We want a queen bed to sell online in the US, flat-packed, at about 20,000 a year. It's an upholstered platform bed with a headboard: the mattress (1,524 x 2,032 mm) goes straight on it, no box spring. Buyers are couples in smaller flats who want a soft, pale, cloth-covered look, with some gentle shape in the headboard instead of a flat slab. They also want a shelf at the head, at least 110 mm deep, and to charge at least two phones there from a 120 V outlet. The charging part has to be safety certified. When they change to a thicker mattress, they should be able to raise the headboard by at least 45 mm.

It goes up narrow stairs in long, slim cartons, so nothing packed may be over 1.75 m long or 250 mm wide, and the whole frame should stay under 50 kg. Two people put it together with hand tools, no drilling or gluing. Leave at least 145 mm under the sides for storage boxes. It has to carry 300 kg spread over the bed, and a 70 kg person kneeling anywhere. People will lean on the headboard: take 250 N backwards at the top and 200 N sideways. The shelf should hold 10 kg, even at its back edge. It lives in a dry bedroom.

Factory cost, packed, should be $140 or less, so watch how many different parts and tools we pay for. We're an ordinary furniture maker with metalwork, joinery, upholstery and finishing under one roof. Our suppliers cover mouldings, castings, extrusions, wire, glass, turned parts, electrical goods and all the usual hardware.

**Design reasoning**

## What the loads come to

I take 300 kg as 3,000 N on the deck and the kneeling person as 700 N on one support. The headboard sees 250 N backwards and 200 N sideways at its top, and the shelf 100 N at its rear edge.

The carton limits shape the layout. A full side rail is over 2 m long, so it must be split. A headboard about 520 mm high must be at least three pieces, since halves would be 260 mm wide.

## Layout choices

| Question | Chosen | Alternative | Why it loses |
|---|---|---|---|
| Mattress support | 12 slats | 12 mm plywood deck | 1.5 x 2.04 m weighs about 24 kg against 13 kg of slats; the bed would pass 50 kg |
| Slat span | Centre beam, 750 mm spans | Rails only, 1,500 mm | A knee gives 700 x 1,500 / 4 = 262 Nm, or 78 MPa in the same slat, about the strength of LVL |
| Rail corner | Steel angle with keyholes | Bolt into the rail's end | A 9 mm hole in 15 mm plywood leaves 3 mm each side |
| Headboard height | Two sets of holes | Slotted posts | The height would depend on friction alone |

The frame stands on nine points: two posts, two wooden feet, two side legs and three centre legs. The rail splices sit over the side legs, at mid-length.

## Slats and the beam under them

The slats are 53 x 20 mm birch plywood strip with all veneers lengthwise (LVL), at 164 mm pitch. A knee at mid-span gives 0.203 x 700 x 750 = 107 Nm, or 32 MPa, if the far end stays down, and 700 x 750 / 4 = 131 Nm, or 39 MPa, if it lifts. A 14 mm slat would then see 81 MPa, about the strength of LVL. Tapes stapled to the slats keep the pitch and grip hook tape on the ledges.

The centre beam is 25 x 25 x 1.5 mm tube in two halves. Each slat puts about 156 N on it. The longest span, 893 mm to the head leg, sees 96 Nm, or 98 MPa. A knee on the beam adds 155 Nm. Together they make 257 MPa, above S235's yield, so the beam is S355.

A cross bar of the same section lies in the gap between the halves, level with the slats. It ties the side legs together, so the rails can't spread.

## Corners that hook together

Holding a 2 m rail level while starting bolts at its ends is awkward, even for two people. Each corner bracket is therefore bolted to its rail and drops 11 mm on to two bolts standing in the post. At the foot, the footboard's bolts drop into the brackets instead. The keyholes are double-ended, so one pressing serves all four corners; the cost aim decides this.

Leaning back is the hard case. In the high setting, each post takes 125 N at 1,126 mm, and tips about the bracket's lower edge at 173 mm. The upper bolt, 98 mm above that edge, carries 125 x 953 / 98 = 1,220 N. I make the bracket 4 mm thick and estimate that it yields at 1,450 N or more. That covers a lean at mid-width only: over one post, the whole 250 N makes it 2,430 N, so the bracket must be strengthened before release.

At the splice, the side leg slides up from below. Its plate has two open slots that pass under the lower bolts' heads, and a lip that takes the rails' lower edges. The upper two bolts go through round holes once the leg is up. With four open slots, only clamping would hold the rails down, and people will lift the made bed by its rails.

## A headboard in three strips

The seams are waves of 27 mm each way, which give the shape asked for. Each wave is two equal, opposite arcs, so the lower board is the upper one turned round: one part number instead of two.

Each board has one bolt in each post, which alone would let the headboard sway. A brace is bolted to the lowest board, and its end tabs are bolted to the posts 75 mm below that board's bolts. With the corner as a hinge at 240 mm and the top board's bolts at 1,006 mm, the high setting puts 100 x (1,006 - 240) / 75 = 1,020 N on a tab.

A tie strip joins the boards at mid-width. The shelf, bolted on by four brackets, stiffens the top board against leaning. To raise the headboard by 55 mm, eight bolts come out and go back higher.

The shelf brackets have 80 mm legs, with the bolt 20 mm from the corner. If one bracket takes the whole 100 N at the rear edge, its bolt sees 100 x 126 / 60 = 210 N.

The charger's cord runs through three self-adhesive clips on the brace, which rises with the headboard. Left loose, its slack would lie on the floor, where a post could crush it when the bed is moved. The clips leave about 0.8 m of the 1.8 m hanging, so with an outlet 300 mm up the loop stays some 40 mm off the floor.

## Materials and processes at 20,000 a year

| Pieces | Material | Process | What it asks of the shape |
|---|---|---|---|
| Rails, footboard, headboard boards, shelf | Plywood 15, 12 and 18 mm | Router, drilled in the same set-up | Stock thicknesses, nuts clear of edges |
| Slats, ledges | Plywood/LVL strip | Sawn; ledges and two slats jig drilled | One section each |
| Pads, backings | 2 mm foam, 1 mm non-woven felt | Die cut, or cut from the roll | Flat, one thickness |
| Covers | Fabric | Stretched, wrapped, glued, stapled | 15 mm return behind |
| Feet | Beech | Turned, drilled, varnished | Round taper |
| Posts, brace, tie strip, legs, cross bar | S235 tube | Sawn, drilled where bolted, powder coated | Stock sections, no threads in walls |
| Centre beam | S355 tube | The same | The same |
| Corner and shelf brackets, tabs, splice plates | S235 sheet, 4 and 2.5 mm | Progressive dies | One thickness, holes clear of bends |
| Saddles, channel, end plate | DC01 sheet, 2.5 mm | Press dies | The same |
| Foot plates | S235, 8 mm | Blanked, drilled, tapped | One diameter of thread |

Legs, beam and cross bar share one tube section, again for cost.

## What we buy

All 68 structural bolts are M8 with a 5 mm key, in six lengths. The longest are 60 mm, because slat, washer, beam and saddle stack 20 + 2 + 25 + 2.5 = 49.5 mm above the nut. Tee nuts, inserts, rivet nuts, weld nuts, tube plugs, cord clips, tapes and glides are catalogue items. So is the charging unit, to be ordered safety certified, with two USB-A ports and one USB-C: designing our own mains supply would mean certifying it.

## Putting it up

The factory welds and coats the steel, sets the nuts and upholsters the boards. At home:

1. Bolt the boards to the posts, then add tie strip, brace, brackets and shelf.
2. Bolt ledges to the rail halves, join them with the side legs, and add corner brackets and feet.
3. Hang the rails on the posts, hook on the footboard and tighten.
4. Fit the centre beam with its legs, the charger and the cross bar, and press the charger's cord into its clips.
5. Lay the slats and bolt the head slat through the beam to its leg.

## Check against the brief

| Target | Verdict |
|---|---|
| Mattress 1,524 x 2,032 mm | Met: 1,530 x 2,034.5 mm |
| Packed pieces within 1,750 x 250 mm | Met: longest 1,568 mm, widest board 226 mm |
| Under 50 kg | To be tested; estimate 48 kg |
| 145 mm under the sides | Met: 162.5 mm at the splice lip, 165 mm elsewhere |
| Headboard up by 45 mm | Met: 55 mm |
| Shelf 110 mm deep | Met: 126 mm |
| Two phones, certified | Met for the phones: three ports, 15 W in all; the unit's safety certificate is to be confirmed |
| Hand tools only | Met: one hexagon key, and a screwdriver for the charger; no drilling or gluing at home. Assembly by two people is to be tried |
| 300 kg spread | To be tested; 98 MPa in the beam |
| 70 kg kneeling | To be tested; a slat reaches 39 MPa if its far end lifts, about half the strength of LVL |
| 250 N back, 200 N sideways | Not shown: the bracket's margin is about 1.2 at mid-width but 0.6 over one post, so it must be strengthened; sideways to be tested |
| 10 kg on the shelf | To be tested; 210 N on a bolt |
| Soft look, gentle shape | Met for the pale cloth and wave seams; softness to be tested, with 2 mm of foam |
| Dry bedroom | Met: the steel is powder coated, zinc plated or blackened |
| $140 | Not costed; served by the shared boards, brackets, tube and bolts, but to be priced before release |

The trade-offs, and what they leave open:

- The footboard stands 1 mm above the deck, so it won't stop a sliding mattress; it must be taller or get a stop.
- Gaps between slats are 111 mm, wide for a soft foam mattress. One more slat in each set would add about 2.2 kg, over the 2 kg left. So either the slats must be closer and narrower, or the sales page must say which mattresses suit the bed.
- Only clamping holds the hooked corners down. They need a lifting test, and until it's passed the made bed shouldn't be lifted by its rails. People will do so anyway, so each corner needs a locking bolt.
- Bolts cross the tubes without sleeves; a power driver would dent the walls.
- Bolt heads on the cross bar and head slat stand 4.4 mm above the deck; they need sunk seats or a soft cover.
- Only the two posts have levelling glides. The centre legs need them too, as the beam's sums count on all three touching the floor.
- The padding is thin. If it feels hard, the foam must be thicker.
- Unplugged, the end of the charger's cord still reaches the floor, so the plug must be laid on the shelf before the bed is moved. The clips are only stuck on, and a hard tug on the cord could pull one off. A holder for the plug and a firmer fixing for the clips are still to be designed.

design.py (build123d, millimetres) builds the pieces and their assembly, and ends with product, the parts list, where each made piece names the folder of its shop programs. Its other words: bodies: what moves as one, the first standing still; joins: how the copies of a body hold; joints: a tree, each at 0 in the pose drawn; cables: drawn only; order: each copy with the way it comes from, and how far; show: about six seconds of the product at work; comes_out: pulls right out; carries: the load of its use; yearly: how many are made in a year; spec: the ratings, loads, sizes and flows of such a product. Part 1 of 2:

FILE: design.py
"""Upholstered queen platform bed with a shelf headboard and a charging unit."""
from functools import partial

from build123d import *


# Frame: x across the bed, y from the rail splices toward the head
HALF_W, HALF_L = 765, 1025  # to the inner faces of rails and footboard
CLEAR = 165  # room under the frame
DECK = 287  # top of slats and cross bar

# Upholstery: plywood, foam pad, cover wrapped on to the back, backing over its raw edge
CLOTH, BACKING, WRAP = 0.5, 1, 15  # the soft backing gives where it lies on the wrapped edge
BACKING_INSET = 5
RAIL_L, RAIL_H, RAIL_Y = 1023, 128, 513.5  # covered size; middle of a half, whose outer end butts on post or footboard
RAIL_Z = CLEAR + RAIL_H / 2
FOOTBOARD_L, FOOTBOARD_H = 1560, 122
FOOT_GAP = 1  # the footboard hangs on its bolts, clear of the feet
FOOTBOARD_Z = CLEAR + FOOT_GAP + FOOTBOARD_H / 2
HEAD_W, HEAD_H, HEAD_Z = 1568, 520, 811  # the three boards together, and their middle
SEAM_PITCH, SEAM_GAP, WAVE = 175, 3, 27
PAD, THICK_PLY, SHELF_PLY = 2, 15, 18  # the boards are slim, so their foam only softens the cloth; rails are of the thick plywood
THIN_PLY = 12

# Fixings, all M8
M, PITCH, HOLE = 8, 1.25, 9
BOLT_FLANGE, BOLT_FLANGE_T, BOLT_HEAD, BOLT_HEAD_H, BOLT_KEY = 17.8, 1.5, 14, 4.4, 5  # furniture bolts, with the head of ISO 7380-2
TEE_HOLE, TEE_SEAT, TEE_BARREL, TEE_FLANGE, TEE_T, TEE_H = 10, 23, 9.8, 22, 1.5, 11  # tee nut M8 x 11
INSERT_D, INSERT_L, INSERT_LEAD, INSERT_DRIVE = 13, 13, 4, 5  # screw-in insert M8 x 13, from under the shelf
INSERT_FLANGE, INSERT_RISE = 16, 1.2  # the bracket bears on its flange
INSERT_HOLE, INSERT_DEPTH, INSERT_ROOM = 11.5, 15, 17  # its blind hole, and the cloth's hole round its flange
RIVNUT_HOLE, RIVNUT_BODY, RIVNUT_HEAD, RIVNUT_L = 11, 10.9, 12, 17  # small countersunk head, set flush
WELD_NUT_HOLE, WELD_NUT_AF, WELD_NUT_H = 10.5, 14, 6.5  # DIN 929 M8

# Steel stock
TUBE, TUBE_R = 25, 3
WALL, POST_WALL = 1.5, 2  # the posts' wall bears the pull of the rivet nuts
SHEET, BEND_R, TIP_R = 2.5, 2, 3
HEEL_R = BEND_R + SHEET
HEAVY, HEAVY_BEND = 4, 4  # corner brackets and brace tabs, which take a lean on the headboard
PLUG_HEAD, PLUG_DEEP = 4, 13
THICK_PLATE = 8  # the tapped foot plate: one diameter of thread

# Slat deck
SLAT_L, SLAT_W = 1526, 53
SLAT_T, SLAT_R = 20, 5
SLAT_PITCH, SLAT_COUNT, SET_Y = 164, 6, 512.5
SLAT_ROW = [(k - (SLAT_COUNT - 1) / 2) * SLAT_PITCH for k in range(SLAT_COUNT)]
TAPE_W, TAPE_T, STRIP_T = 25, 1, 2
TAPE_L, TAPE_X = 2 * SLAT_ROW[-1] + SLAT_W, (SLAT_L - TAPE_W) / 2
STAPLE_PITCH, STAPLE_CROWN, STAPLE_LEG, STAPLE_T, STAPLE_W = 22, 12.8, 8, 0.65, 0.95
BEAM_TOP = DECK - SLAT_T - STRIP_T
BEAM_Z = BEAM_TOP - TUBE / 2  # axis of centre beam and ledges
LEDGE, LEDGE_L, LEDGE_HOLES = 25, 875, (-390, 0, 390)

# Corner brackets and feet
CORNER_H, CORNER_RAIL = 112, 35
CORNER_END, KEY_AT = 36, 22
CORNER_HOLE, CORNER_ROWS = 24, (-42, -20, 20, 42)  # from the heel; from the middle
KEY_PITCH, KEY_D, KEY_DROP = 62, 19, 11
RAIL_ROWS = CORNER_ROWS[::2]  # alternate holes are used
KEY_X = HALF_W - KEY_AT
HEAD_KEY_Z = [RAIL_Z + s * KEY_PITCH / 2 + KEY_DROP for s in (-1, 1)]  # the bracket hangs on the post's bolts: upper slots
FOOT_KEY_Z = [z - 2 * KEY_DROP for z in HEAD_KEY_Z]  # the footboard's bolts hang in the bracket: lower slots
FOOT_TOP_D, FOOT_D, FOOT_R, FOOT_AT = 72, 55, 2, 18
FOOT_PLATE_R = 50
FOOT_PILOT, FOOT_PILOT_DEPTH, STUD_OUT, STUD_IN = 6, 44, 10, 40  # the foot's stud ends below the corner's lowest bolts

# Legs, centre beam and cross bar
SADDLE_W, SADDLE_H = TUBE + 1 + 2 * SHEET, 12.5  # outside; 1 of play for the coated tube, which the channel's cross bolts draw shut
LONG_SADDLE_L = 40  # on the two support legs
CHANNEL_L, CHANNEL_H, CHANNEL_BOLT, NOTCH_W, BEAM_GAP = 84, 26.5, 29, 26, 28
NOTCH_H = SHEET + SLAT_T + STRIP_T  # the cross bar is clamped on the notches' floors, flush with the slats
SIDE_LEG_X = HALF_W - SHEET - TUBE / 2
SIDE_LEG_TOP, CENTRE_LEG_TOP = DECK - TUBE - SHEET, BEAM_TOP - TUBE - SHEET
FOOT_LEG_Y, HEAD_LEG_Y = -715, SET_Y + SLAT_ROW[-1]
CROSS_L, CROSS_HOLES = 1524, (-SIDE_LEG_X, 0, SIDE_LEG_X)
HEAD_BEAM_L, FOOT_BEAM_L = HEAD_LEG_Y + TUBE - BEAM_GAP / 2, HALF_L - SHEET - BEAM_GAP / 2
BEAM_CROSS_HOLE = CHANNEL_BOLT - BEAM_GAP / 2  # this and the next two from the beam's inner end
HEAD_BEAM_HOLE, FOOT_BEAM_HOLE = HEAD_LEG_Y - BEAM_GAP / 2, -FOOT_LEG_Y - BEAM_GAP / 2
BARE_SEAT = 30  # the noise strips leave the legs' bolts free
BEAD_ROOM = 5  # and stop short of the end plate's weld
HEAD_STRIP_L, LONG_STRIP_L = HEAD_BEAM_HOLE - BARE_SEAT / 2, FOOT_BEAM_HOLE - BARE_SEAT / 2
SHORT_STRIP_L = FOOT_BEAM_L - FOOT_BEAM_HOLE - BARE_SEAT / 2 - BEAD_ROOM
WASHER_D, WASHER_BORE = 24, 8.4  # ISO 7093 M8, as thick as the strips and stuck on with them: the head slat is clamped on it
END_PLATE_L, END_PLATE_H, END_PLATE_R, END_PLATE_HOLE = 80, 40, 8, 27

# Splice plate: heights from the rails' lower edge
RAIL_HOLE_X = HALF_L - CORNER_HOLE - RAIL_Y
SPLICE_W, SPLICE_H, SPLICE_BOLT = 80, 94, RAIL_Y - RAIL_HOLE_X
SPLICE_ROWS = [RAIL_H / 2 + row for row in RAIL_ROWS]
GUSSET_Y, GUSSET_L, GUSSET_LAND = 68, 24, 5
GUSSET_GAP = TUBE + 1.5  # play for the leg between the gussets
LIP, WINDOW_Y, RELIEF, SPLICE_SLIDE = 15, 32, 3, 22

# Headboard
POST_W, POST_D, POST_X, POST_TOP = 60, 30, 750, 1040
POST_Y = HALF_L  # front face
GLIDE_D, GLIDE_H, SOCKET_HEAD, CAP_HEAD = 28, 7, 3, 5
GLIDE_STUD, GLIDE_TRAVEL, CAP_DEEP = 25, 7.5, 17  # levelled by the whole travel, 2 d of the stud stay in the socket
POST_FROM, POST_TO = GLIDE_H + SOCKET_HEAD, POST_TOP - CAP_HEAD
BOARD_PITCH, HIGH_SETTING = 140, 55
BOARD_ROWS = (-BOARD_PITCH, 0, BOARD_PITCH)
POST_HOLES = [HEAD_Z + row + lift for row in BOARD_ROWS for lift in (0, HIGH_SETTING)]
BRACE_DROP, BRACE_HOLES = 215, (-685, -228, 228, 685)  # well below the lowest post bolt, against sway; they also place the shelf brackets
BRACE, BRACE_L, BRACE_Z = 20, 2 * (POST_X - POST_W / 2 - HEAVY - 1), HEAD_Z - BRACE_DROP
TAB_W, TAB_L, TAB_HOLE, TAB_WEB = 36, 33, 21, POST_D + HEAVY
TAB_X = BRACE_L / 2 + TAB_HOLE
TIE_W, TIE_T, TIE_L, TIE_PLUG_HEAD, TIE_PLUG_DEEP = 20, 10, 320, 3, 10
SHELF_L, SHELF_D, SHELF_TOP = 1560, 126, 1066
SHELF_UNDER = SHELF_TOP - CLOTH - SHELF_PLY - INSERT_RISE
BRACKET_L, BRACKET_WEB, BRACKET_R, BRACKET_FLANGE, BRACKET_NOTCH = 80, 22, 8, 28, 8
BRACKET_HOLE, BRACKET_HOLE_Z = SHELF_UNDER - HEAD_Z - BRACE_DROP, 16  # from the corner, so that the long toe takes the shelf's moment, and from the web

# Charging unit
TRIM, TRIM_H, TRIM_R, PORT_FACE, PORT_PITCH = (68, 35), 5, 2, (45, 23), 14
USB_A, USB_C = (5.1, 12.5), (2.6, 8.3)  # mouths of USB Type-A and Type-C receptacles
CHARGER, CHARGER_H, CHARGER_FLANGE, CHARGER_FLANGE_T = (42, 27), 45, (65, 32), 3.5
OPENING, OPENING_R, CHARGER_SCREW, CHARGER_PILOT, CLOTH_HOLE = (43, 28), 4.5, 28, 2, 4  # the mains plug passes through
TRIM_GRIP = 0.08  # the trim's crush ribs are drawn as a tight pocket
CORD_D, CORD_STUB, CORD_X, CORD_Y = 6.2, 12, 700, POST_Y + 53  # the cord drops beside the right post
CLIP_X, CLIP_W, CLIP_T, CLIP_PAD = (100, 360, 620), 10, 1.5, 20  # cord clips stuck on the brace, between its bolts
CLIP_EYE, CLIP_MOUTH, CLIP_OUT = 7.5, 5, 20  # the eye, out from the brace's axis, keeps the cord clear of the bolt heads
MAINS_PLUG, MAINS_PLUG_L, MAINS_PLUG_AT = (26, 27), 46, 70

# Bolt holes in each board, about its own origin
RAIL_HOLES = [(s * RAIL_HOLE_X, y) for s in (-1, 1) for y in RAIL_ROWS] + [(x, BEAM_Z - RAIL_Z) for x in LEDGE_HOLES]
FOOTBOARD_HOLES = [(s * x, z - FOOTBOARD_Z) for s in (-1, 1) for x, z in ((KEY_X, FOOT_KEY_Z[0]), (KEY_X, FOOT_KEY_Z[1]), (END_PLATE_HOLE, BEAM_Z))]
MIDDLE_HOLES = [(x, 0) for x in (-POST_X, 0, POST_X)]
OUTER_HOLES = MIDDLE_HOLES + [(x, BRACE_DROP - BOARD_PITCH) for x in BRACE_HOLES]
SHELF_HOLES = [(x, BRACKET_HOLE - SHELF_D / 2) for x in BRACE_HOLES]

UP, DOWN = (Align.CENTER, Align.CENTER, Align.MIN), (Align.CENTER, Align.CENTER, Align.MAX)


# ---- Upholstered boards: the back lies on z = 0, the padded face looks along +z

def plain_outline(length, height, inset):
    with BuildSketch() as outline:
        Rectangle(length - 2 * inset, height - 2 * inset)
    return outline.sketch


def wave_outline(low, high, wavy_top, inset):
    """A headboard board between two heights; each wave is two equal arcs."""
    x, low, high = HEAD_W / 2, low + inset, high - inset
    with BuildSketch() as outline:
        with BuildLine():
            for y, wavy in ((low, True), (high, wavy_top)):
                if wavy:
                    ThreePointArc((-x, y), (-x / 2, y + WAVE), (0, y))
                    ThreePointArc((0, y), (x / 2, y - WAVE), (x, y))
                else:
                    Line((-x, y), (x, y))
            Line((-x, low), (-x, high))
            Line((x, low), (x, high))
        make_face()
        Rectangle(HEAD_W - 2 * inset, HEAD_H, mode=Mode.INTERSECT)
    return outline.sketch


# outline (set in from the covered size), bolt holes, plywood, pad
RAIL = partial(plain_outline, RAIL_L, RAIL_H), RAIL_HOLES, THICK_PLY, PAD
FOOTBOARD = partial(plain_outline, FOOTBOARD_L, FOOTBOARD_H), FOOTBOARD_HOLES, THIN_PLY, PAD
OUTER = partial(wave_outline, (SEAM_PITCH + SEAM_GAP) / 2 - BOARD_PITCH, HEAD_H / 2 - BOARD_PITCH, False), OUTER_HOLES, THIN_PLY, PAD
MIDDLE = partial(wave_outline, (SEAM_GAP - SEAM_PITCH) / 2, (SEAM_PITCH - SEAM_GAP) / 2, True), MIDDLE_HOLES, THIN_PLY, PAD
SHELF_PANEL = partial(plain_outline, SHELF_L, SHELF_D), SHELF_HOLES, SHELF_PLY, 0


def board(outline, holes, ply, foam):
    with BuildPart() as part:
        extrude(outline(CLOTH), ply, dir=(0, 0, 1))
        with Locations(*[(x, y, ply) for x, y in holes]):
            CounterBoreHole(TEE_HOLE / 2, TEE_SEAT / 2, TEE_T)
    return part.part


def pad(outline, holes, ply, foam):
    with BuildPart() as part:
        extrude(outline(CLOTH), foam, dir=(0, 0, 1))
    return part.part


def bare_back(outline, holes, hole):
    """What the wrapped edge of a cover leaves free."""
    with BuildSketch() as back:
        add(outline(CLOTH + WRAP))
        with Locations(*holes):
            Circle(hole / 2)
    return back.sketch


def cover(outline, holes, ply, foam, hole=TEE_HOLE):
    with BuildPart() as part:
        extrude(outline(0).moved(Pos(0, 0, -CLOTH)), ply + foam + 2 * CLOTH, dir=(0, 0, 1))
        fillet(part.edges().filter_by(Axis.Z, reverse=True), CLOTH)
        extrude(outline(CLOTH), ply + foam, dir=(0, 0, 1), mode=Mode.SUBTRACT)
        extrude(bare_back(outline, holes, hole), CLOTH, dir=(0, 0, -1), mode=Mode.SUBTRACT)
    return part.part


def backing(outline, holes, ply, foam, hole=TEE_HOLE):
    with BuildPart() as part:
        with BuildSketch():
            add(outline(BACKING_INSET))
            with Locations(*holes):
                Circle(hole / 2, mode=Mode.SUBTRACT)
        extrude(amount=BACKING, dir=(0, 0, -1))
    return part.part


def make_rail_board(): return board(*RAIL)
def make_rail_pad(): return pad(*RAIL)
def make_rail_cover(): return cover(*RAIL)
def make_rail_backing(): return backing(*RAIL)
def make_footboard(): return board(*FOOTBOARD)
def make_footboard_pad(): return pad(*FOOTBOARD)
def make_footboard_cover(): return cover(*FOOTBOARD)
def make_footboard_backing(): return backing(*FOOTBOARD)
def make_outer_board(): return board(*OUTER)
def make_outer_pad(): return pad(*OUTER)
def make_outer_cover(): return cover(*OUTER)
def make_outer_backing(): return backing(*OUTER)
def make_middle_board(): return board(*MIDDLE)
def make_middle_pad(): return pad(*MIDDLE)
def make_middle_cover(): return cover(*MIDDLE)
def make_middle_backing(): return backing(*MIDDLE)


def charger_cut_out(screw_hole):
    with BuildSketch() as cut_out:
        RectangleRounded(*OPENING, OPENING_R)
        with GridLocations(2 * CHARGER_SCREW, 0, 2, 1):
            Circle(screw_hole / 2)
    return cut_out.sketch


def make_shelf_board():
    with BuildPart() as shelf:
        extrude(plain_outline(SHELF_L, SHELF_D, CLOTH), SHELF_PLY)
        extrude(charger_cut_out(CHARGER_PILOT), SHELF_PLY, mode=Mode.SUBTRACT)
        with Locations(*SHELF_HOLES):  # blind from below, so that the top stays plain
            Cylinder(INSERT_HOLE / 2, INSERT_DEPTH, align=UP, mode=Mode.SUBTRACT)
    return shelf.part


def shelf_cloth(layer):
    with BuildPart() as part:
        add(layer(*SHELF_PANEL, INSERT_ROOM))
        extrude(charger_cut_out(CLOTH_HOLE), 2 * SHELF_PLY, both=True, mode=Mode.SUBTRACT)
    return part.part


def make_shelf_cover(): return shelf_cloth(cover)
def make_shelf_backing(): return shelf_cloth(backing)


# ---- Wood and tapes

def make_slat():
    with BuildPart() as slat:
        with BuildSketch(Plane.YZ):
            RectangleRounded(SLAT_W, SLAT_T, SLAT_R)
        extrude(amount=SLAT_L / 2, both=True)
    return slat.part


def make_drilled_slat():
    with BuildPart() as slat:
        add(make_slat())
        Hole(HOLE / 2)
    return slat.part


def make_ledge():
    with BuildPart() as ledge:
        Box(LEDGE_L, LEDGE, LEDGE)
        with Locations(*[(x, 0) for x in LEDGE_HOLES]):
            Hole(HOLE / 2)
    return ledge.part


def make_foot():
    with BuildPart() as foot:
        Cone(FOOT_D / 2, FOOT_TOP_D / 2, CLEAR, align=UP)
        fillet(foot.faces().sort_by(Axis.Z)[0].edges(), FOOT_R)
        with Locations((0, 0, CLEAR)):
            Hole(FOOT_PILOT / 2, FOOT_PILOT_DEPTH)
    return foot.part


def tape(length, thickness):
    """Runs along x from the origin."""
    with BuildPart() as part:
        Box(length, TAPE_W, thickness, align=(Align.MIN, Align.CENTER, Align.MIN))
    return part.part


def make_hook_tape(): return tape(LEDGE_L, TAPE_T)
def make_slat_tape(): return tape(TAPE_L, TAPE_T)
def make_head_strip(): return tape(HEAD_STRIP_L, STRIP_T)
def make_long_strip(): return tape(LONG_STRIP_L, STRIP_T)
def make_short_strip(): return tape(SHORT_STRIP_L, STRIP_T)


# ---- Steel tubes

def tube(width, height, start, end, holes=(), cross_holes=(), wall=WALL):
    """Runs along x; holes go along z, cross holes along y, through both walls."""
    with BuildPart() as part:
        with BuildSketch(Plane.YZ.offset(start)):
            RectangleRounded(width, height, TUBE_R)
            RectangleRounded(width - 2 * wall, height - 2 * wall, TUBE_R - wall, mode=Mode.SUBTRACT)
        extrude(amount=end - start)
        for place in [Pos(x, 0, 0) for x in holes] + [Location((x, 0, 0), (90, 0, 0)) for x in cross_holes]:
            with Locations(place):
                Hole(HOLE / 2)
    return part.part


SIDE_LEG = TUBE, TUBE, PLUG_HEAD, SIDE_LEG_TOP
CENTRE_LEG = TUBE, TUBE, PLUG_HEAD, CENTRE_LEG_TOP
CROSS_BAR = TUBE, TUBE, -CROSS_L / 2, CROSS_L / 2, CROSS_HOLES
HEAD_BEAM = TUBE, TUBE, 0, HEAD_BEAM_L, [HEAD_BEAM_HOLE], [BEAM_CROSS_HOLE]
FOOT_BEAM = TUBE, TUBE, 0, FOOT_BEAM_L, [FOOT_BEAM_HOLE], [BEAM_CROSS_HOLE]
BRACE_TUBE = BRACE, BRACE, -BRACE_L / 2, BRACE_L / 2, BRACE_HOLES
TIE_STRIP = TIE_W, TIE_T, -TIE_L / 2, TIE_L / 2, BOARD_ROWS
POST = POST_W, POST_D, POST_FROM, POST_TO, POST_HOLES, (), POST_WALL


def post_nuts(side):
    """Rivet nuts, behind for the brace's tab and in front for the keyhole bolts: x is the height, +y the bed's right, +z its head end."""
    return ([Pos(BRACE_Z + lift, side * (TAB_X - POST_X), POST_D / 2) for lift in (0, HIGH_SETTING)]
            + [Location((z, side * (KEY_X - POST_X), -POST_D / 2), (180, 0, 0)) for z in HEAD_KEY_Z])


def post(side):
    with BuildPart() as part:
        add(tube(*POST))
        with Locations(*post_nuts(side)):
            CounterSinkHole(RIVNUT_HOLE / 2, RIVNUT_HEAD / 2, 2 * POST_WALL, counter_sink_angle=90)
    return part.part


def make_side_leg(): return tube(*SIDE_LEG)
def make_centre_leg(): return tube(*CENTRE_LEG)
def make_cross_bar(): return tube(*CROSS_BAR)
def make_head_beam(): return tube(*HEAD_BEAM)
def make_foot_beam(): return tube(*FOOT_BEAM)
def make_brace(): return tube(*BRACE_TUBE)
def make_tie_strip(): return tube(*TIE_STRIP)
def make_left_post(): return post(-1)
def make_right_post(): return post(1)


# ---- Pressings: the base lies on z = 0 and the bends run along x

def round_tips(part, sheet=SHEET):
    """Rounds the free corners at both ends of a pressing's flanges."""
    ends = part.edges().filter_by(GeomType.LINE).filter_by(lambda e: abs(e.length - sheet) < 1e-6).group_by(Axis.X)
    fillet(ends[0] + ends[-1], TIP_R)


def angle(length, base, upright, sheet=SHEET, radius=BEND_R):
    """An L with its heel on the x axis."""
    with BuildPart() as part:
        with BuildSketch(Plane.YZ):
            RectangleRounded(2 * base, 2 * upright, radius + sheet, align=Align.MIN)
            with Locations((sheet, sheet)):
                RectangleRounded(2 * base, 2 * upright, radius, align=Align.MIN, mode=Mode.SUBTRACT)
            Rectangle(base, upright, align=Align.MIN, mode=Mode.INTERSECT)
        extrude(amount=length / 2, both=True)
        round_tips(part, sheet)
    return part.part


def trough(length, height):
    """A U that takes the square tube, with a weld nut's hole in its floor."""
    with BuildPart() as part:
        with BuildSketch(Plane.YZ):
            with Locations((0, height)):
                RectangleRounded(SADDLE_W, 2 * height, HEEL_R)
                RectangleRounded(SADDLE_W - 2 * SHEET, 2 * (height - SHEET), BEND_R, mode=Mode.SUBTRACT)
            split(bisect_by=Plane.XZ.offset(-height), keep=Keep.TOP)
        extrude(amount=length / 2, both=True)
        round_tips(part)
        Hole(WELD_NUT_HOLE / 2)
    return part.part


def make_corner_bracket():
    with BuildPart() as bracket:
        add(angle(CORNER_H, CORNER_RAIL, CORNER_END, HEAVY, HEAVY_BEND))
        with Locations(*[(x, CORNER_HOLE) for x in CORNER_ROWS]):
            Hole(HOLE / 2)
        with BuildSketch(Plane.XZ):  # double-ended keyholes: one pressing serves all four corners
            with Locations((-KEY_PITCH / 2, KEY_AT), (KEY_PITCH / 2, KEY_AT)):
                Circle(KEY_D / 2)
                SlotOverall(2 * KEY_DROP + M, HOLE)
        extrude(amount=-HEAVY, mode=Mode.SUBTRACT)
    return bracket.part

def make_shelf_bracket():
    """An L-shaped web on edge, with one flange folded under the shelf and one on to the headboard."""
    with BuildPart() as bracket:
        with Locations(((BRACKET_NOTCH + BRACKET_L) / 2, 0)):
            add(angle(BRACKET_L - BRACKET_NOTCH, BRACKET_WEB, BRACKET_FLANGE))
        with Locations(Location((BRACKET_HOLE, 0, BRACKET_HOLE_Z), (90, 0, 0))):
            Hole(HOLE / 2)
        mirror(about=Plane((0, 0, 0), z_dir=(1, -1, 0)))
        with BuildSketch():
            with Locations((HEEL_R, HEEL_R)):
                Rectangle(BRACKET_WEB + BRACKET_R - HEEL_R, BRACKET_WEB + BRACKET_R - HEEL_R, align=Align.MIN)
            with Locations((BRACKET_WEB + BRACKET_R, BRACKET_WEB + BRACKET_R)):
                Circle(BRACKET_R, mode=Mode.SUBTRACT)
        extrude(amount=SHEET)
    return bracket.part


def make_brace_tab():
    with BuildPart() as tab:
        add(angle(TAB_W, TAB_L, TAB_WEB, HEAVY, HEAVY_BEND))
        with Locations((0, TAB_HOLE)):
            Hole(HOLE / 2)
    return tab.part


def make_saddle(): return trough(TUBE, SADDLE_H)
def make_long_saddle(): return trough(LONG_SADDLE_L, SADDLE_H)

def make_channel():
    with BuildPart() as channel:
        add(trough(CHANNEL_L, CHANNEL_H))
        with BuildSketch(Plane.XZ):
            with Locations((0, NOTCH_H)):
                RectangleRounded(NOTCH_W, CHANNEL_H, BEND_R, align=(Align.CENTER, Align.MIN))
            with Locations((-CHANNEL_BOLT, SHEET + TUBE / 2), (CHANNEL_BOLT, SHEET + TUBE / 2)):
                Circle(WELD_NUT_HOLE / 2)
        extrude(amount=SADDLE_W, both=True, mode=Mode.SUBTRACT)
    return channel.part


def make_splice_plate():
    """y is up from the rails' lower edge; the lip points to -z, the gussets to +z."""
    edge, inner, tip = SPLICE_W / 2, GUSSET_GAP / 2, SHEET + GUSSET_L
    with BuildPart() as gussets:
        add(angle(SPLICE_W, 3 * HEEL_R, tip))
        with BuildSketch(Plane.XZ):
            Polygon((inner, 0), (edge, 0), (edge, SHEET + GUSSET_LAND), (inner + GUSSET_LAND, tip), (inner, tip), align=None)
            mirror(about=Plane.YZ)
        extrude(amount=SPLICE_H, both=True, mode=Mode.INTERSECT)
    with BuildPart() as plate:
        with Locations(Location((0, -SHEET, SHEET), (0, 180, 0))):
            add(angle(SPLICE_W, SPLICE_H + SHEET, LIP + SHEET))
        with BuildSketch():
            with Locations((inner - RELIEF, WINDOW_Y)):  # the window from which a gusset is folded
                RectangleRounded(SPLICE_W, GUSSET_Y + BEND_R - WINDOW_Y, RELIEF / 2, align=Align.MIN)
            with Locations((inner - RELIEF / 2, GUSSET_Y)):
                SlotOverall(4 * RELIEF, RELIEF, rotation=90)
            with Locations((SPLICE_BOLT, SPLICE_ROWS[0] + (3 * HOLE - M) / 2)):  # lower slot, open to the window, that ends on the bolt's shank
                SlotOverall(3 * HOLE, HOLE, rotation=90)
            with Locations((SPLICE_BOLT, SPLICE_ROWS[1])):  # upper hole, bolted once the leg is up: the bed can't lift off its legs
                Circle(HOLE / 2)
            mirror(about=Plane.YZ)
        extrude(amount=SHEET, mode=Mode.SUBTRACT)
        with Locations((0, GUSSET_Y - SHEET)):
            add(gussets.part)
    return plate.part


def make_end_plate():
    with BuildPart() as plate:
        with BuildSketch():
            RectangleRounded(END_PLATE_L, END_PLATE_H, END_PLATE_R)
            with GridLocations(END_PLATE_HOLE, 0, 3, 1):  # the middle hole drains the tube
                Circle(HOLE / 2, mode=Mode.SUBTRACT)
        extrude(amount=SHEET)
    return plate.part


def make_foot_plate():
    with BuildPart() as plate:
        with BuildSketch() as quarter:
            Circle(FOOT_PLATE_R)
            Rectangle(FOOT_PLATE_R, FOOT_PLATE_R, align=Align.MIN, mode=Mode.INTERSECT)
            fillet(quarter.vertices(), HEAVY_BEND + HEAVY)
        extrude(amount=THICK_PLATE)
        with Locations((FOOT_AT, FOOT_AT)):
            Hole(M / 2)  # tapped M8
    return plate.part


# ---- Bought parts

def make_bolt(length):
    with BuildPart() as bolt:
        with BuildSketch(Plane.XZ):
            with BuildLine():
                Polyline((BOLT_HEAD / 2, BOLT_FLANGE_T), (BOLT_FLANGE / 2, BOLT_FLANGE_T), (BOLT_FLANGE / 2, 0), (M / 2, 0), (M / 2, 0.6 - length),
                         (M / 2 - 0.6, -length), (0, -length), (0, BOLT_HEAD_H), (M / 2 - 0.6, BOLT_HEAD_H))
                RadiusArc((M / 2 - 0.6, BOLT_HEAD_H), (BOLT_HEAD / 2, BOLT_FLANGE_T), M)
            make_face()
        revolve(axis=Axis.Z)
        with BuildSketch(Plane.XY.offset(BOLT_HEAD_H)):
            RegularPolygon(BOLT_KEY / 2, 6, major_radius=False)
        extrude(amount=-3, mode=Mode.SUBTRACT)
    return bolt.part


def make_tee_nut():
    with BuildPart() as nut:  # the four prongs cut their own slots and are left off
        Cylinder(TEE_FLANGE / 2, TEE_T, align=UP)
        Cylinder(TEE_BARREL / 2, TEE_H - TEE_T, align=DOWN)
        Hole(M / 2)
    return nut.part


def make_insert():
    with BuildPart() as insert:
        Cylinder(INSERT_D / 2, INSERT_L - INSERT_RISE, align=DOWN)  # the wood thread
        Cylinder(INSERT_FLANGE / 2, INSERT_RISE, align=UP)
        Hole(M / 2)
        with BuildSketch(Plane.XY.offset(INSERT_RISE)):
            RegularPolygon(M / 2 + 0.1, 6, major_radius=False)
        extrude(amount=-INSERT_DRIVE, mode=Mode.SUBTRACT)
    return insert.part


def make_rivet_nut():
    with BuildPart() as nut:  # drawn without the collar that setting folds behind the wall
        Cone(RIVNUT_BODY / 2, RIVNUT_HEAD / 2, (RIVNUT_HEAD - RIVNUT_BODY) / 2, align=DOWN)
        Cylinder(RIVNUT_BODY / 2, RIVNUT_L, align=DOWN)
        CounterBoreHole(M / 2, HOLE / 2, RIVNUT_L - M)
    return nut.part


def make_weld_nut():
    with BuildPart() as nut:
        with BuildSketch():
            RegularPolygon(WELD_NUT_AF / 2, 6, major_radius=False)
        extrude(amount=WELD_NUT_H)
        Cylinder(WELD_NUT_HOLE / 2 - 0.05, 0.8, align=DOWN)
        Hole(M / 2)
    return nut.part


def make_washer():
    with BuildPart() as washer:
        Cylinder(WASHER_D / 2, STRIP_T, align=UP)
        Hole(WASHER_BORE / 2)
    return washer.part


def make_hanger_bolt():
    with BuildPart() as bolt:
        Cylinder(M / 2, STUD_OUT, align=UP)
        Cylinder(M / 2, STUD_IN, align=DOWN)  # the wood thread
    return bolt.part


def make_staple():
    with BuildPart() as staple:
        with BuildSketch(Plane.XZ):
            with Locations((0, STAPLE_T)):
                Rectangle(STAPLE_CROWN, STAPLE_LEG, align=(Align.CENTER, Align.MAX))
            Rectangle(STAPLE_CROWN - 2 * STAPLE_T, STAPLE_LEG, align=(Align.CENTER, Align.MAX), mode=Mode.SUBTRACT)
        extrude(amount=STAPLE_W / 2, both=True)
    return staple.part


def tube_plug(width, depth, wall, head, deep):
    """The tube's end lies on z = 0, and the tube runs down from it."""
    with BuildPart() as plug:  # its oversize ribs are drawn as a skirt that fills the tube
        with BuildSketch():
            RectangleRounded(width, depth, TUBE_R)
        extrude(amount=head)
        fillet(plug.faces().sort_by(Axis.Z)[-1].edges(), 1)
        with BuildSketch():
            RectangleRounded(width - 2 * wall, depth - 2 * wall, TUBE_R - wall)
            Rectangle(width - 5 * wall, depth - 5 * wall, mode=Mode.SUBTRACT)
        extrude(amount=-deep)
    return plug.part


def make_square_plug(): return tube_plug(TUBE, TUBE, WALL, PLUG_HEAD, PLUG_DEEP)
def make_tie_plug(): return tube_plug(TIE_W, TIE_T, WALL, TIE_PLUG_HEAD, TIE_PLUG_DEEP)
def make_post_cap(): return tube_plug(POST_W, POST_D, POST_WALL, CAP_HEAD, CAP_DEEP)


def make_post_socket():
    with BuildPart() as socket:
        add(tube_plug(POST_W, POST_D, POST_WALL, SOCKET_HEAD, CAP_DEEP))
        Cylinder(M, GLIDE_STUD, align=DOWN)
        Hole(M / 2)
    return socket.part


def make_glide():
    with BuildPart() as glide:
        Cylinder(GLIDE_D / 2, GLIDE_H, align=UP)
        fillet(glide.edges().sort_by(Axis.Z)[-1], 1)
        Cylinder(M / 2, GLIDE_STUD, align=DOWN)
    return glide.part


def make_charger():
    with BuildPart() as charger:
        for size, radius, height in ((CHARGER, OPENING_R, -CHARGER_H), (CHARGER_FLANGE, 1.5, CHARGER_FLANGE_T), (PORT_FACE, 3, TRIM_H)):
            with BuildSketch():
                RectangleRounded(*size, radius)
            extrude(amount=height)
        with Locations((0, 0, -CHARGER_H)):  # cord grip
            Cone(CORD_D / 2 + 1, CORD_D, CORD_STUB, align=DOWN)
        with BuildSketch(Plane.XY.offset(TRIM_H)):
            SlotOverall(USB_C[1], USB_C[0], rotation=90)
            Rectangle(0.7, 6.7, mode=Mode.SUBTRACT)
            with GridLocations(2 * PORT_PITCH, 0, 2, 1):
                Rectangle(*USB_A)
                with Locations((1, 0)):  # tongue
                    Rectangle(1.8, 11.1, mode=Mode.SUBTRACT)
        extrude(amount=-9, mode=Mode.SUBTRACT)
        with Locations((-CHARGER_SCREW, 0, CHARGER_FLANGE_T), (CHARGER_SCREW, 0, CHARGER_FLANGE_T)):
            CounterSinkHole(1.7, 3.1, counter_sink_angle=90)
    return charger.part


def make_charger_trim():
    with BuildPart() as trim:
        with BuildSketch():
            RectangleRounded(*TRIM, 3)
            RectangleRounded(PORT_FACE[0] + 1, PORT_FACE[1] + 1, 3.5, mode=Mode.SUBTRACT)
        extrude(amount=TRIM_H)
        fillet(trim.faces().sort_by(Axis.Z)[-1].outer_wire().edges(), TRIM_R)
        with BuildSketch():
            RectangleRounded(*[size - TRIM_GRIP for size in CHARGER_FLANGE], 1.5)
        extrude(amount=CHARGER_FLANGE_T, mode=Mode.SUBTRACT)
    return trim.part


def make_charger_screw():
    with BuildPart() as screw:
        with BuildSketch(Plane.XZ):
            Polygon((0, 0), (0, -16), (1.5, -12.4), (1.5, -1.5), (3, 0), align=None)
        revolve(axis=Axis.Z)
    return screw.part


def make_cord_clip():
    """In the brace's own frame: z points away from the headboard."""
    with BuildPart() as clip:  # drawn without the ribs that pinch the cord
        with BuildSketch(Plane.YZ):
            with Locations((0, BRACE / 2)):
                Rectangle(CLIP_MOUTH, CLIP_OUT - BRACE / 2, align=(Align.CENTER, Align.MIN))
            with Locations((0, CLIP_OUT)):
                Circle(CLIP_EYE / 2 + CLIP_T)
                Circle(CLIP_EYE / 2, mode=Mode.SUBTRACT)
                Rectangle(CLIP_MOUTH, CLIP_EYE, align=(Align.CENTER, Align.MIN), mode=Mode.SUBTRACT)
        extrude(amount=CLIP_W / 2, both=True)
        with Locations((0, 0, BRACE / 2)):  # the pad covers the flat of the tube
            Box(CLIP_PAD, BRACE - 2 * TUBE_R, CLIP_T, align=UP)
    return clip.part


def make_mains_plug():
    """NEMA 5-15P: two blades 12.7 apart and the earth pin."""
    with BuildPart() as plug:  # brass contacts and moulded body as one solid
        with BuildSketch():
            RectangleRounded(*MAINS_PLUG, 8)
        with BuildSketch(Plane.XY.offset(26)):
            RectangleRounded(13, 11, 4)
        loft()
        Cylinder(CORD_D / 2 + 1, MAINS_PLUG_L, align=UP)
        with Locations((-6.35, 5.2), (6.35, 5.2)):
            Box(1.5, 6.35, 17.5, align=DOWN)
        with Locations((0, -6.7)):
            Cylinder(4.75 / 2, 20.6, align=DOWN)
    return plug.part


# ---- Places

X, Y, Z = Vector(1, 0, 0), Vector(0, 1, 0), Vector(0, 0, 1)
SIDES = (-1, 1)


def at(origin, z=Z, x=None):
    """A place, with the ways that the piece's z and x point."""
    return Plane(origin, x_dir=x, z_dir=z).location


RAILS = [at((s * (HALF_W + BACKING), end * RAIL_Y, RAIL_Z), s * X, s * Y) for s in SIDES for end in SIDES]
FOOT_END = at((0, -HALF_L - BACKING, FOOTBOARD_Z), -Y, X)
OUTERS = [at((0, POST_Y - BACKING, HEAD_Z + s * BOARD_PITCH), -Y, s * X) for s in SIDES]
CENTRE = at((0, POST_Y - BACKING, HEAD_Z), -Y, X)
SHELF = Pos(0, POST_Y + SHELF_D / 2, SHELF_UNDER + INSERT_RISE)
SHELF_FACE = SHELF * Pos(0, 0, SHELF_PLY + CLOTH)
PANELS = [(p, RAIL) for p in RAILS] + [(FOOT_END, FOOTBOARD)] + [(p, OUTER) for p in OUTERS] + [(CENTRE, MIDDLE)]
POSTS = [at((s * POST_X, POST_Y + POST_D / 2, 0), Y, Z) for s in SIDES]
TIE_AT, BRACE_AT = at((0, POST_Y + TIE_T / 2, HEAD_Z), Y, Z), at((0, POST_Y + BRACE / 2, BRACE_Z), Y, X)
HEAD_BEAM_AT, FOOT_BEAM_AT = (at((0, s * BEAM_GAP / 2, BEAM_Z), Z, s * Y) for s in (1, -1))
CROSS_BAR_AT = Pos(0, 0, DECK - TUBE / 2)
TO_WALL = (Y - X).normalized()
WALL_PLUG = at(Vector(CORD_X, CORD_Y, MAINS_PLUG[0] / 2) + TO_WALL * MAINS_PLUG_AT, -TO_WALL, Z)
FEET = [(s * (HALF_W - FOOT_AT), FOOT_AT - HALF_L) for s in SIDES]
CENTRE_LEGS = (FOOT_LEG_Y, 0, HEAD_LEG_Y)
LEG_TOPS = [(s * SIDE_LEG_X, 0, SIDE_LEG_TOP) for s in SIDES] + [(0, y, CENTRE_LEG_TOP) for y in CENTRE_LEGS]
SETS = [s * SET_Y for s in SIDES]
SLAT_Z = DECK - SLAT_T / 2

# What each bolt fixes: its length and the places of its heads. For the high setting the post and tab
# bolts come out and go in again HIGH_SETTING higher; that is no joint, so only the low one is drawn
BOLTS = {
    "post": (40, [at((s * POST_X, POST_Y + POST_D, HEAD_Z + row), Y) for s in SIDES for row in BOARD_ROWS]),
    "tie": (22, [at((0, POST_Y + TIE_T, HEAD_Z + row), Y) for row in BOARD_ROWS]),
    "brace": (32, [at((x, POST_Y + BRACE, BRACE_Z), Y) for x in BRACE_HOLES]),
    "tab": (22, [at((s * TAB_X, POST_Y + TAB_WEB, BRACE_Z), Y) for s in SIDES]),
    "bracket": (14, [at((x, POST_Y + SHEET, HEAD_Z + BRACE_DROP), Y) for x in BRACE_HOLES]),
    "shelf": (14, [SHELF * at((x, y, -INSERT_RISE - SHEET), -Z) for x, y in SHELF_HOLES]),
    "ledge": (40, [at((s * (HALF_W - LEDGE), end * RAIL_Y + y, BEAM_Z), -s * X) for s in SIDES for end in SIDES for y in LEDGE_HOLES]),
    "splice": (18, [at((s * (HALF_W - SHEET), end * SPLICE_BOLT, RAIL_Z + row), -s * X) for s in SIDES for end in SIDES for row in RAIL_ROWS]),
    "corner": (18, [at((s * (HALF_W - HEAVY), end * (HALF_L - CORNER_HOLE), RAIL_Z + row), -s * X) for s in SIDES for end in SIDES for row in RAIL_ROWS]),
    "head keyhole": (22, [at((s * KEY_X, HALF_L - HEAVY, z), -Y) for s in SIDES for z in HEAD_KEY_Z]),
    "foot keyhole": (14, [at((s * KEY_X, HEAVY - HALF_L, z), Y) for s in SIDES for z in FOOT_KEY_Z]),
    "end plate": (14, [at((s * END_PLATE_HOLE, SHEET - HALF_L, BEAM_Z), Y) for s in SIDES]),
    "channel": (40, [at((-SADDLE_W / 2, s * CHANNEL_BOLT, BEAM_Z), -X) for s in SIDES]),
    "cross bar": (60, [at((x, 0, DECK)) for x in CROSS_HOLES]),
    "foot leg": (60, [at((0, FOOT_LEG_Y, BEAM_TOP))]),
    "head leg": (60, [at((0, HEAD_LEG_Y, DECK))]),
}


def bolts_of(length):
    """Every bolt of one length, with what it fixes."""
    return [(use, place) for use, (size, places) in BOLTS.items() if size == length for place in places]


if __name__ == "__main__":
    tee_nut, weld_nut, staple, slat, plug = make_tee_nut(), make_weld_nut(), make_staple(), make_slat(), make_square_plug()
    assembly = Compound(children=[
        *[p * make_rail_board() for p in RAILS],  # Rail board
        *[p * Pos(0, 0, THICK_PLY) * make_rail_pad() for p in RAILS],  # Rail pad
        *[p * make_rail_cover() for p in RAILS],  # Rail cover
        *[p * make_rail_backing() for p in RAILS],  # Rail backing
        FOOT_END * make_footboard(),  # Footboard-1
        FOOT_END * Pos(0, 0, THIN_PLY) * make_footboard_pad(),  # Footboard pad-1
        FOOT_END * make_footboard_cover(),  # Footboard cover-1
        FOOT_END * make_footboard_backing(),  # Footboard backing-1
        *[p * make_outer_board() for p in OUTERS],  # Outer board
        *[p * Pos(0, 0, THIN_PLY) * make_outer_pad() for p in OUTERS],  # Outer pad
        *[p * make_outer_cover() for p in OUTERS],  # Outer cover
        *[p * make_outer_backing() for p in OUTERS],  # Outer backing
        CENTRE * make_middle_board(),  # Middle board-1
        CENTRE * Pos(0, 0, THIN_PLY) * make_middle_pad(),  # Middle pad-1
        CENTRE * make_middle_cover(),  # Middle cover-1
        CENTRE * make_middle_backing(),  # Middle backing-1
        SHELF * make_shelf_board(),  # Shelf board-1
        SHELF * make_shelf_cover(),  # Shelf cover-1
        SHELF * make_shelf_backing(),  # Shelf backing-1
        *[p * Pos(x, y, ply - TEE_T) * tee_nut for p, (_, holes, ply, _) in PANELS for x, y in holes],  # Tee nut
        *[SHELF * at((x, y, 0), -Z) * make_insert() for x, y in SHELF_HOLES],  # Insert

        POSTS[0] * make_left_post(),  # Left post-1
        POSTS[1] * make_right_post(),  # Right post-1
        *[p * seat * make_rivet_nut() for p, s in zip(POSTS, SIDES) for seat in post_nuts(s)],  # Rivet nut
        *[p * at((POST_TO, 0, 0), X, Y) * make_post_cap() for p in POSTS],  # Post cap
        *[p * at((POST_FROM, 0, 0), -X, Y) * make_post_socket() for p in POSTS],  # Post socket
        *[p * at((GLIDE_H, 0, 0), -X) * make_glide() for p in POSTS],  # Glide
        TIE_AT * make_tie_strip(),  # Tie strip-1
        *[at((0, POST_Y + TIE_T / 2, HEAD_Z + s * TIE_L / 2), s * Z, X) * make_tie_plug() for s in SIDES],  # Tie plug
        BRACE_AT * make_brace(),  # Brace-1
        *[at((s * BRACE_L / 2, POST_Y + TAB_WEB, BRACE_Z), -Y, -s * Z) * make_brace_tab() for s in SIDES],  # Brace tab
        *[BRACE_AT * Pos(x, 0, 0) * make_cord_clip() for x in CLIP_X],  # Cord clip
        *[at((x + BRACKET_HOLE_Z, POST_Y, SHELF_UNDER), -X, Y) * make_shelf_bracket() for x in BRACE_HOLES],  # Shelf bracket
        SHELF_FACE * make_charger(),  # Charger-1

        SHELF_FACE * make_charger_trim(),  # Charger trim-1
        *[SHELF_FACE * Pos(s * CHARGER_SCREW, 0, CHARGER_FLANGE_T) * make_charger_screw() for s in SIDES],  # Charger screw
        WALL_PLUG * make_mains_plug(),  # Mains plug-1

        *[p * Pos(0, BEAM_Z - RAIL_Z, -BACKING - LEDGE / 2) * make_ledge() for p in RAILS],  # Ledge
        *[at((s * (HALF_W - LEDGE / 2), end * RAIL_Y - LEDGE_L / 2, BEAM_TOP), Z, Y) * make_hook_tape() for s in SIDES for end in SIDES],  # Hook tape
        *[at((s * HALF_W, end * HALF_L, RAIL_Z), -s * X, -s * end * Z) * make_corner_bracket() for s in SIDES for end in SIDES],  # Corner bracket
        *[Location((s * HALF_W, -HALF_L, CLEAR), (0, 0, 45 + s * 45)) * make_foot_plate() for s in SIDES],  # Foot plate
        *[Pos(x, y, 0) * make_foot() for x, y in FEET],  # Foot
        *[Pos(x, y, CLEAR) * make_hanger_bolt() for x, y in FEET],  # Hanger bolt
        *[at((s * HALF_W, 0, CLEAR), -s * X, -s * Y) * make_splice_plate() for s in SIDES],  # Splice plate
        *[at((s * SIDE_LEG_X, 0, 0), Y, Z) * make_side_leg() for s in SIDES],  # Side leg
        *[at((0, y, 0), Y, Z) * make_centre_leg() for y in CENTRE_LEGS],  # Centre leg
        *[at((x, y, PLUG_HEAD), -Z, X) * plug for x, y, _ in LEG_TOPS],  # Square plug
        at((0, BEAM_GAP / 2 + HEAD_BEAM_L, BEAM_Z), Y, X) * plug,  # Square plug-6
        *[Pos(top) * make_saddle() for top in LEG_TOPS[:2]],  # Saddle
        *[at(top, Z, Y) * make_long_saddle() for top in LEG_TOPS[2::2]],  # Long saddle
        at(LEG_TOPS[3], Z, Y) * make_channel(),  # Channel-1
        *[at(top, -Z) * weld_nut for top in LEG_TOPS],  # Weld nut
        *[at((SADDLE_W / 2, s * CHANNEL_BOLT, BEAM_Z), X, Y) * weld_nut for s in SIDES],  # Weld nut
        HEAD_BEAM_AT * make_head_beam(),  # Head beam-1
        FOOT_BEAM_AT * make_foot_beam(),  # Foot beam-1
        at((0, -HALF_L, BEAM_Z), Y, X) * make_end_plate(),  # End plate-1

        at((0, BEAM_GAP / 2, BEAM_TOP), Z, Y) * make_head_strip(),  # Head strip-1
        at((0, -BEAM_GAP / 2, BEAM_TOP), Z, -Y) * make_long_strip(),  # Long strip-1
        at((0, FOOT_LEG_Y - BARE_SEAT / 2, BEAM_TOP), Z, -Y) * make_short_strip(),  # Short strip-1
        CROSS_BAR_AT * make_cross_bar(),  # Cross bar-1
        Pos(0, HEAD_LEG_Y, BEAM_TOP) * make_washer(),  # Washer-1

        *[Pos(0, y + row, SLAT_Z) * slat for y in SETS for row in SLAT_ROW[:-1]],  # Slat
        *[Pos(0, y + SLAT_ROW[-1], SLAT_Z) * make_drilled_slat() for y in SETS],  # Drilled slat
        *[at((s * TAPE_X, y - TAPE_L / 2, BEAM_TOP + TAPE_T), Z, Y) * make_slat_tape() for y in SETS for s in SIDES],  # Slat tape
        *[at((s * TAPE_X, y + row + k * STAPLE_PITCH / 2, BEAM_TOP + TAPE_T + STAPLE_T / 2), -Z, X) * staple
          for y in SETS for row in SLAT_ROW for s in SIDES for k in SIDES],  # Staple

        *[p * make_bolt(14) for _, p in bolts_of(14)],  # Bolt M8x14
        *[p * make_bolt(18) for _, p in bolts_of(18)],  # Bolt M8x18
        *[p * make_bolt(22) for _, p in bolts_of(22)],  # Bolt M8x22
        *[p * make_bolt(32) for _, p in bolts_of(32)],  # Bolt M8x32
        *[p * make_bolt(40) for _, p in bolts_of(40)],  # Bolt M8x40
        *[p * make_bolt(60) for _, p in bolts_of(60)],  # Bolt M8x60
    ])


# ---- Product

def thread(male, start, end, x=0, y=0, pitch=PITCH, d=M):
    return {"male": male, "d": d, "pitch": pitch, "from": [x, y, start], "to": [x, y, end]}


def made(material, finish, *names):
    return {name: {"folder": name.lower().replace(" ", "_"), "material": material, "finish": finish} for name in names}


def bought(name, material, finish, *threads):
    return {"bought": name, "material": material, "finish": finish, "threads": list(threads)}


def bolts(use):
    length = BOLTS[use][0]
    return [f"Bolt M8x{length}-{k}" for k, (fixes, _) in enumerate(bolts_of(length), 1) if fixes == use]


def copies(name, last, first=1):
    return [f"{name}-{k}" for k in range(first, last + 1)]


def put(names, way=None, travel=80):
    step = {"put": [names] if isinstance(names, str) else names}
    return step if way is None else {**step, "from": list(way), "travel": travel}


def group(name, *steps):
    return {"group": name, "steps": list(steps)}


def hooked(name):
    """Comes from the foot end with the bolts' heads in the keyholes' middles, and drops."""
    return {"put": [name], "path": [[0, 0, KEY_DROP], [0, -80, 0]]}


joins, order, first_nut = [], [], 1

# Upholstery: a tee nut stays in by its prongs until its bolt clamps it, and has no join here
# Pad, cover and backing are glued; the cover is wrapped on, and its edge and the backing are stapled as well
panel_names = [("Rail", k) for k in (1, 2, 3, 4)] + [("Footboard", 1), ("Outer", 1), ("Outer", 2), ("Middle", 1)]
for (kind, k), (place, (_, holes, _, _)) in zip(panel_names, PANELS):
    core, front = "Footboard-1" if kind == "Footboard" else f"{kind} board-{k}", Plane(place).z_dir
    layers = [(f"{kind} {layer}-{k}", way) for layer, way in (("pad", front), ("cover", front), ("backing", -front))]
    nuts = copies("Tee nut", first_nut + len(holes) - 1, first_nut)
    first_nut += len(holes)
    joins += [[layer, core, "glue"] for layer, _ in layers]
    order.append(group(f"{kind.lower()} {k}", put(core), put(nuts, front), *[put(*layer) for layer in layers]))
joins += [["Shelf cover-1", "Shelf board-1", "glue"], ["Shelf backing-1", "Shelf board-1", "glue"]]
order.append(group("shelf", put("Shelf board-1"), put("Shelf cover-1", Z), put("Shelf backing-1", -Z), put(copies("Insert", 4), -Z)))

# Legs: nuts are projection welded, tubes MIG welded; the plugs go in after coating
for k, (top, leg) in enumerate(zip(["Saddle-1", "Saddle-2", "Long saddle-1", "Channel-1", "Long saddle-2"], copies("Side leg", 2) + copies("Centre leg", 3)), 1):
    joins += [[f"Weld nut-{k}", top, "weld"], [leg, top, "weld"], [f"Square plug-{k}", leg, "press"]]
    steps = [put(top), put(f"Weld nut-{k}", -Z), put(leg, -Z)]
    if top == "Channel-1":
        joins += [[nut, top, "weld"] for nut in copies("Weld nut", 7, 6)]
        steps.insert(1, put(copies("Weld nut", 7, 6), X))
    if leg.startswith("Side"):
        joins.append([f"Splice plate-{k}", leg, "weld"])
        steps.append(put(f"Splice plate-{k}", SIDES[k - 1] * X))
    order.append(group(f"leg {k}", *steps, put(f"Square plug-{k}", -Z)))

# Posts, foot corners, side frames and slat sets: one of each a side or end
for k, s, post_name in ((1, -1, "Left post-1"), (2, 1, "Right post-1")):
    a, b = 2 * k - 1, 2 * k  # foot and head half of this side
    nuts = copies("Rivet nut", 4 * k, 4 * k - 3)  # set before coating
    joins += [[nut, post_name, "crimp"] for nut in nuts]
    joins += [[f"Post cap-{k}", post_name, "press"], [f"Post socket-{k}", post_name, "press"], [f"Brace tab-{k}", "Brace-1", "weld"],
              [f"Foot plate-{k}", f"Corner bracket-{a}", "weld"]] + [[f"Hook tape-{n}", f"Ledge-{n}", "glue"] for n in (a, b)]
    order += [
        group(f"post {k}", put(post_name), put(nuts[:2], Y), put(nuts[2:], -Y), put(f"Post cap-{k}", Z), put(f"Post socket-{k}", -Z), put(f"Glide-{k}", -Z)),
        group(f"foot corner {k}", put(f"Corner bracket-{a}"), put(f"Foot plate-{k}", -Z)),
        group(f"foot {k}", put(f"Foot-{k}"), put(f"Hanger bolt-{k}", Z)),
        *[group(f"rail half {n}", put(f"@rail {n}"), put(f"Ledge-{n}", -s * X), put(f"Hook tape-{n}", Z), put(bolts("ledge")[3 * n - 3:3 * n], -s * X)) for n in (a, b)],
        group(f"side {k}", put(f"@rail half {a}"), put(f"@rail half {b}", Y), put(bolts("splice")[4 * k - 4:4 * k:2], -s * X),
              {"put": [f"@leg {k}"], "path": [[0, 0, -SPLICE_SLIDE], [-s * 80, 0, 0]]},  # slides up under the lower bolts' heads
              put(bolts("splice")[4 * k - 3:4 * k:2], -s * X),  # the upper bolts
              put(f"@foot corner {k}", -s * X), put(f"Corner bracket-{b}", -s * X), put(bolts("corner")[4 * k - 4:4 * k], -s * X), put(f"@foot {k}", -Z)),
        group(f"slat set {k}", put(copies("Slat tape", b, a)), put(copies("Slat", 5 * k, 5 * k - 4) + [f"Drilled slat-{k}"], Z), put(copies("Staple", 24 * k, 24 * k - 23), -Z)),
    ]

joins += [["End plate-1", "Foot beam-1", "weld"], ["Head strip-1", "Head beam-1", "glue"], ["Long strip-1", "Foot beam-1", "glue"],
          ["Short strip-1", "Foot beam-1", "glue"], ["Washer-1", "Head beam-1", "glue"], ["Square plug-6", "Head beam-1", "press"],
          ["Tie plug-1", "Tie strip-1", "press"], ["Tie plug-2", "Tie strip-1", "press"]]
joins += [[f"Slat tape-{n}", f"Hook tape-{m}", "rests"] for n, m in ((1, 1), (2, 3), (3, 2), (4, 4))]  # hook-and-loop, which also grips
joins += [["Charger trim-1", "Charger-1", "press"]]  # pushed on over the screws
joins += [[clip, "Brace-1", "glue"] for clip in copies("Cord clip", len(CLIP_X))]  # stuck on after coating
order += [
    group("brace", put("Brace-1"), put("Brace tab-1", -X), put("Brace tab-2", X), put(copies("Cord clip", len(CLIP_X)), Y)),
    group("tie", put("Tie strip-1"), put("Tie plug-1", -Z), put("Tie plug-2", Z)),
    group("foot beam", put("Foot beam-1"), put("End plate-1", -Y), put(["Long strip-1", "Short strip-1"], Z)),
    group("head beam", put("Head beam-1"), put("Square plug-6", Y), put(["Head strip-1", "Washer-1"], Z)),
    group("centre beam", put("@leg 4"), put("@foot beam", Z), put("@head beam", Z), put(bolts("channel"), -X), put("@leg 3", -Z), put(bolts("foot leg"), Z)),
    group("foot end", put("@footboard 1"), put(bolts("foot keyhole"), Y)),
    put("@post 1"), put("@post 2", Y), put("@outer 1", -Y), put("@middle 1", -Y), put("@outer 2", -Y), put(bolts("post"), Y),
    put("@tie", Y), put(bolts("tie"), Y), put("@brace", Y), put(bolts("brace") + bolts("tab"), Y),
    put(copies("Shelf bracket", 4), Y), put(bolts("bracket"), Y), put("@shelf", Z), put(bolts("shelf"), -Z),
    put(bolts("head keyhole"), -Y), hooked("@side 1"), hooked("@side 2"), hooked("@foot end"),
    put("@centre beam", Z, 320), put("@leg 5", Y, 120), put(bolts("end plate"), Y),  # the head leg props the beam until the head slat's bolt fixes it
    put("Mains plug-1", Y),  # goes down through the shelf's opening on its cord
    put("Charger-1", Z), put(copies("Charger screw", 2), Z), put("Charger trim-1", Z),
    put("Cross bar-1", Z), put(bolts("cross bar"), Z),
    put("@slat set 1", Z), put("@slat set 2", Z), put(bolts("head leg"), Z),
]

POWDER = "#dedcd6 paint"  # powder coat
product = {
    "name": "Upholstered platform bed with shelf headboard",
    "yearly": 20000,
    "pieces": {
        **made("plywood", "plywood", "Rail board", "Footboard", "Outer board", "Middle board", "Shelf board"),
        **made("plywood", "plywood", "Ledge", "Slat", "Drilled slat"),  # birch LVL, with all veneers lengthwise
        **made("foam", "white foam", "Rail pad", "Footboard pad", "Outer pad", "Middle pad"),
        **made("fabric", "#e6e1d6 fabric", "Rail cover", "Footboard cover", "Outer cover", "Middle cover", "Shelf cover"),
        **made("felt", "#d8d4ca felt", "Rail backing", "Footboard backing", "Outer backing", "Middle backing", "Shelf backing"),  # polyester non-woven
        **made("beech", "beech", "Foot"),
        **made("mild steel S235", POWDER, "Left post", "Right post", "Tie strip", "Brace", "Side leg", "Centre leg", "Cross bar"),
        **made("mild steel S235", POWDER, "Corner bracket", "Shelf bracket", "Brace tab", "Splice plate"),
        **made("structural steel S355", POWDER, "Head beam", "Foot beam"),
        **made("steel DC01", POWDER, "Saddle", "Long saddle", "Channel", "End plate"),
        "Foot plate": {"folder": "foot_plate", "material": "mild steel S235", "finish": POWDER, "threads": [thread(False, 0, THICK_PLATE, FOOT_AT, FOOT_AT)]},
        **{f"Bolt M8x{length}": bought(f"flanged button head screw for furniture, M8 x {length}, class 8.8", "steel", "blackened steel", thread(True, 0, -length))
           for length, _ in BOLTS.values()},
        "Tee nut": bought("tee nut M8 x 11, four prongs, steel", "mild steel", "zinc steel", thread(False, TEE_T - TEE_H, TEE_T)),
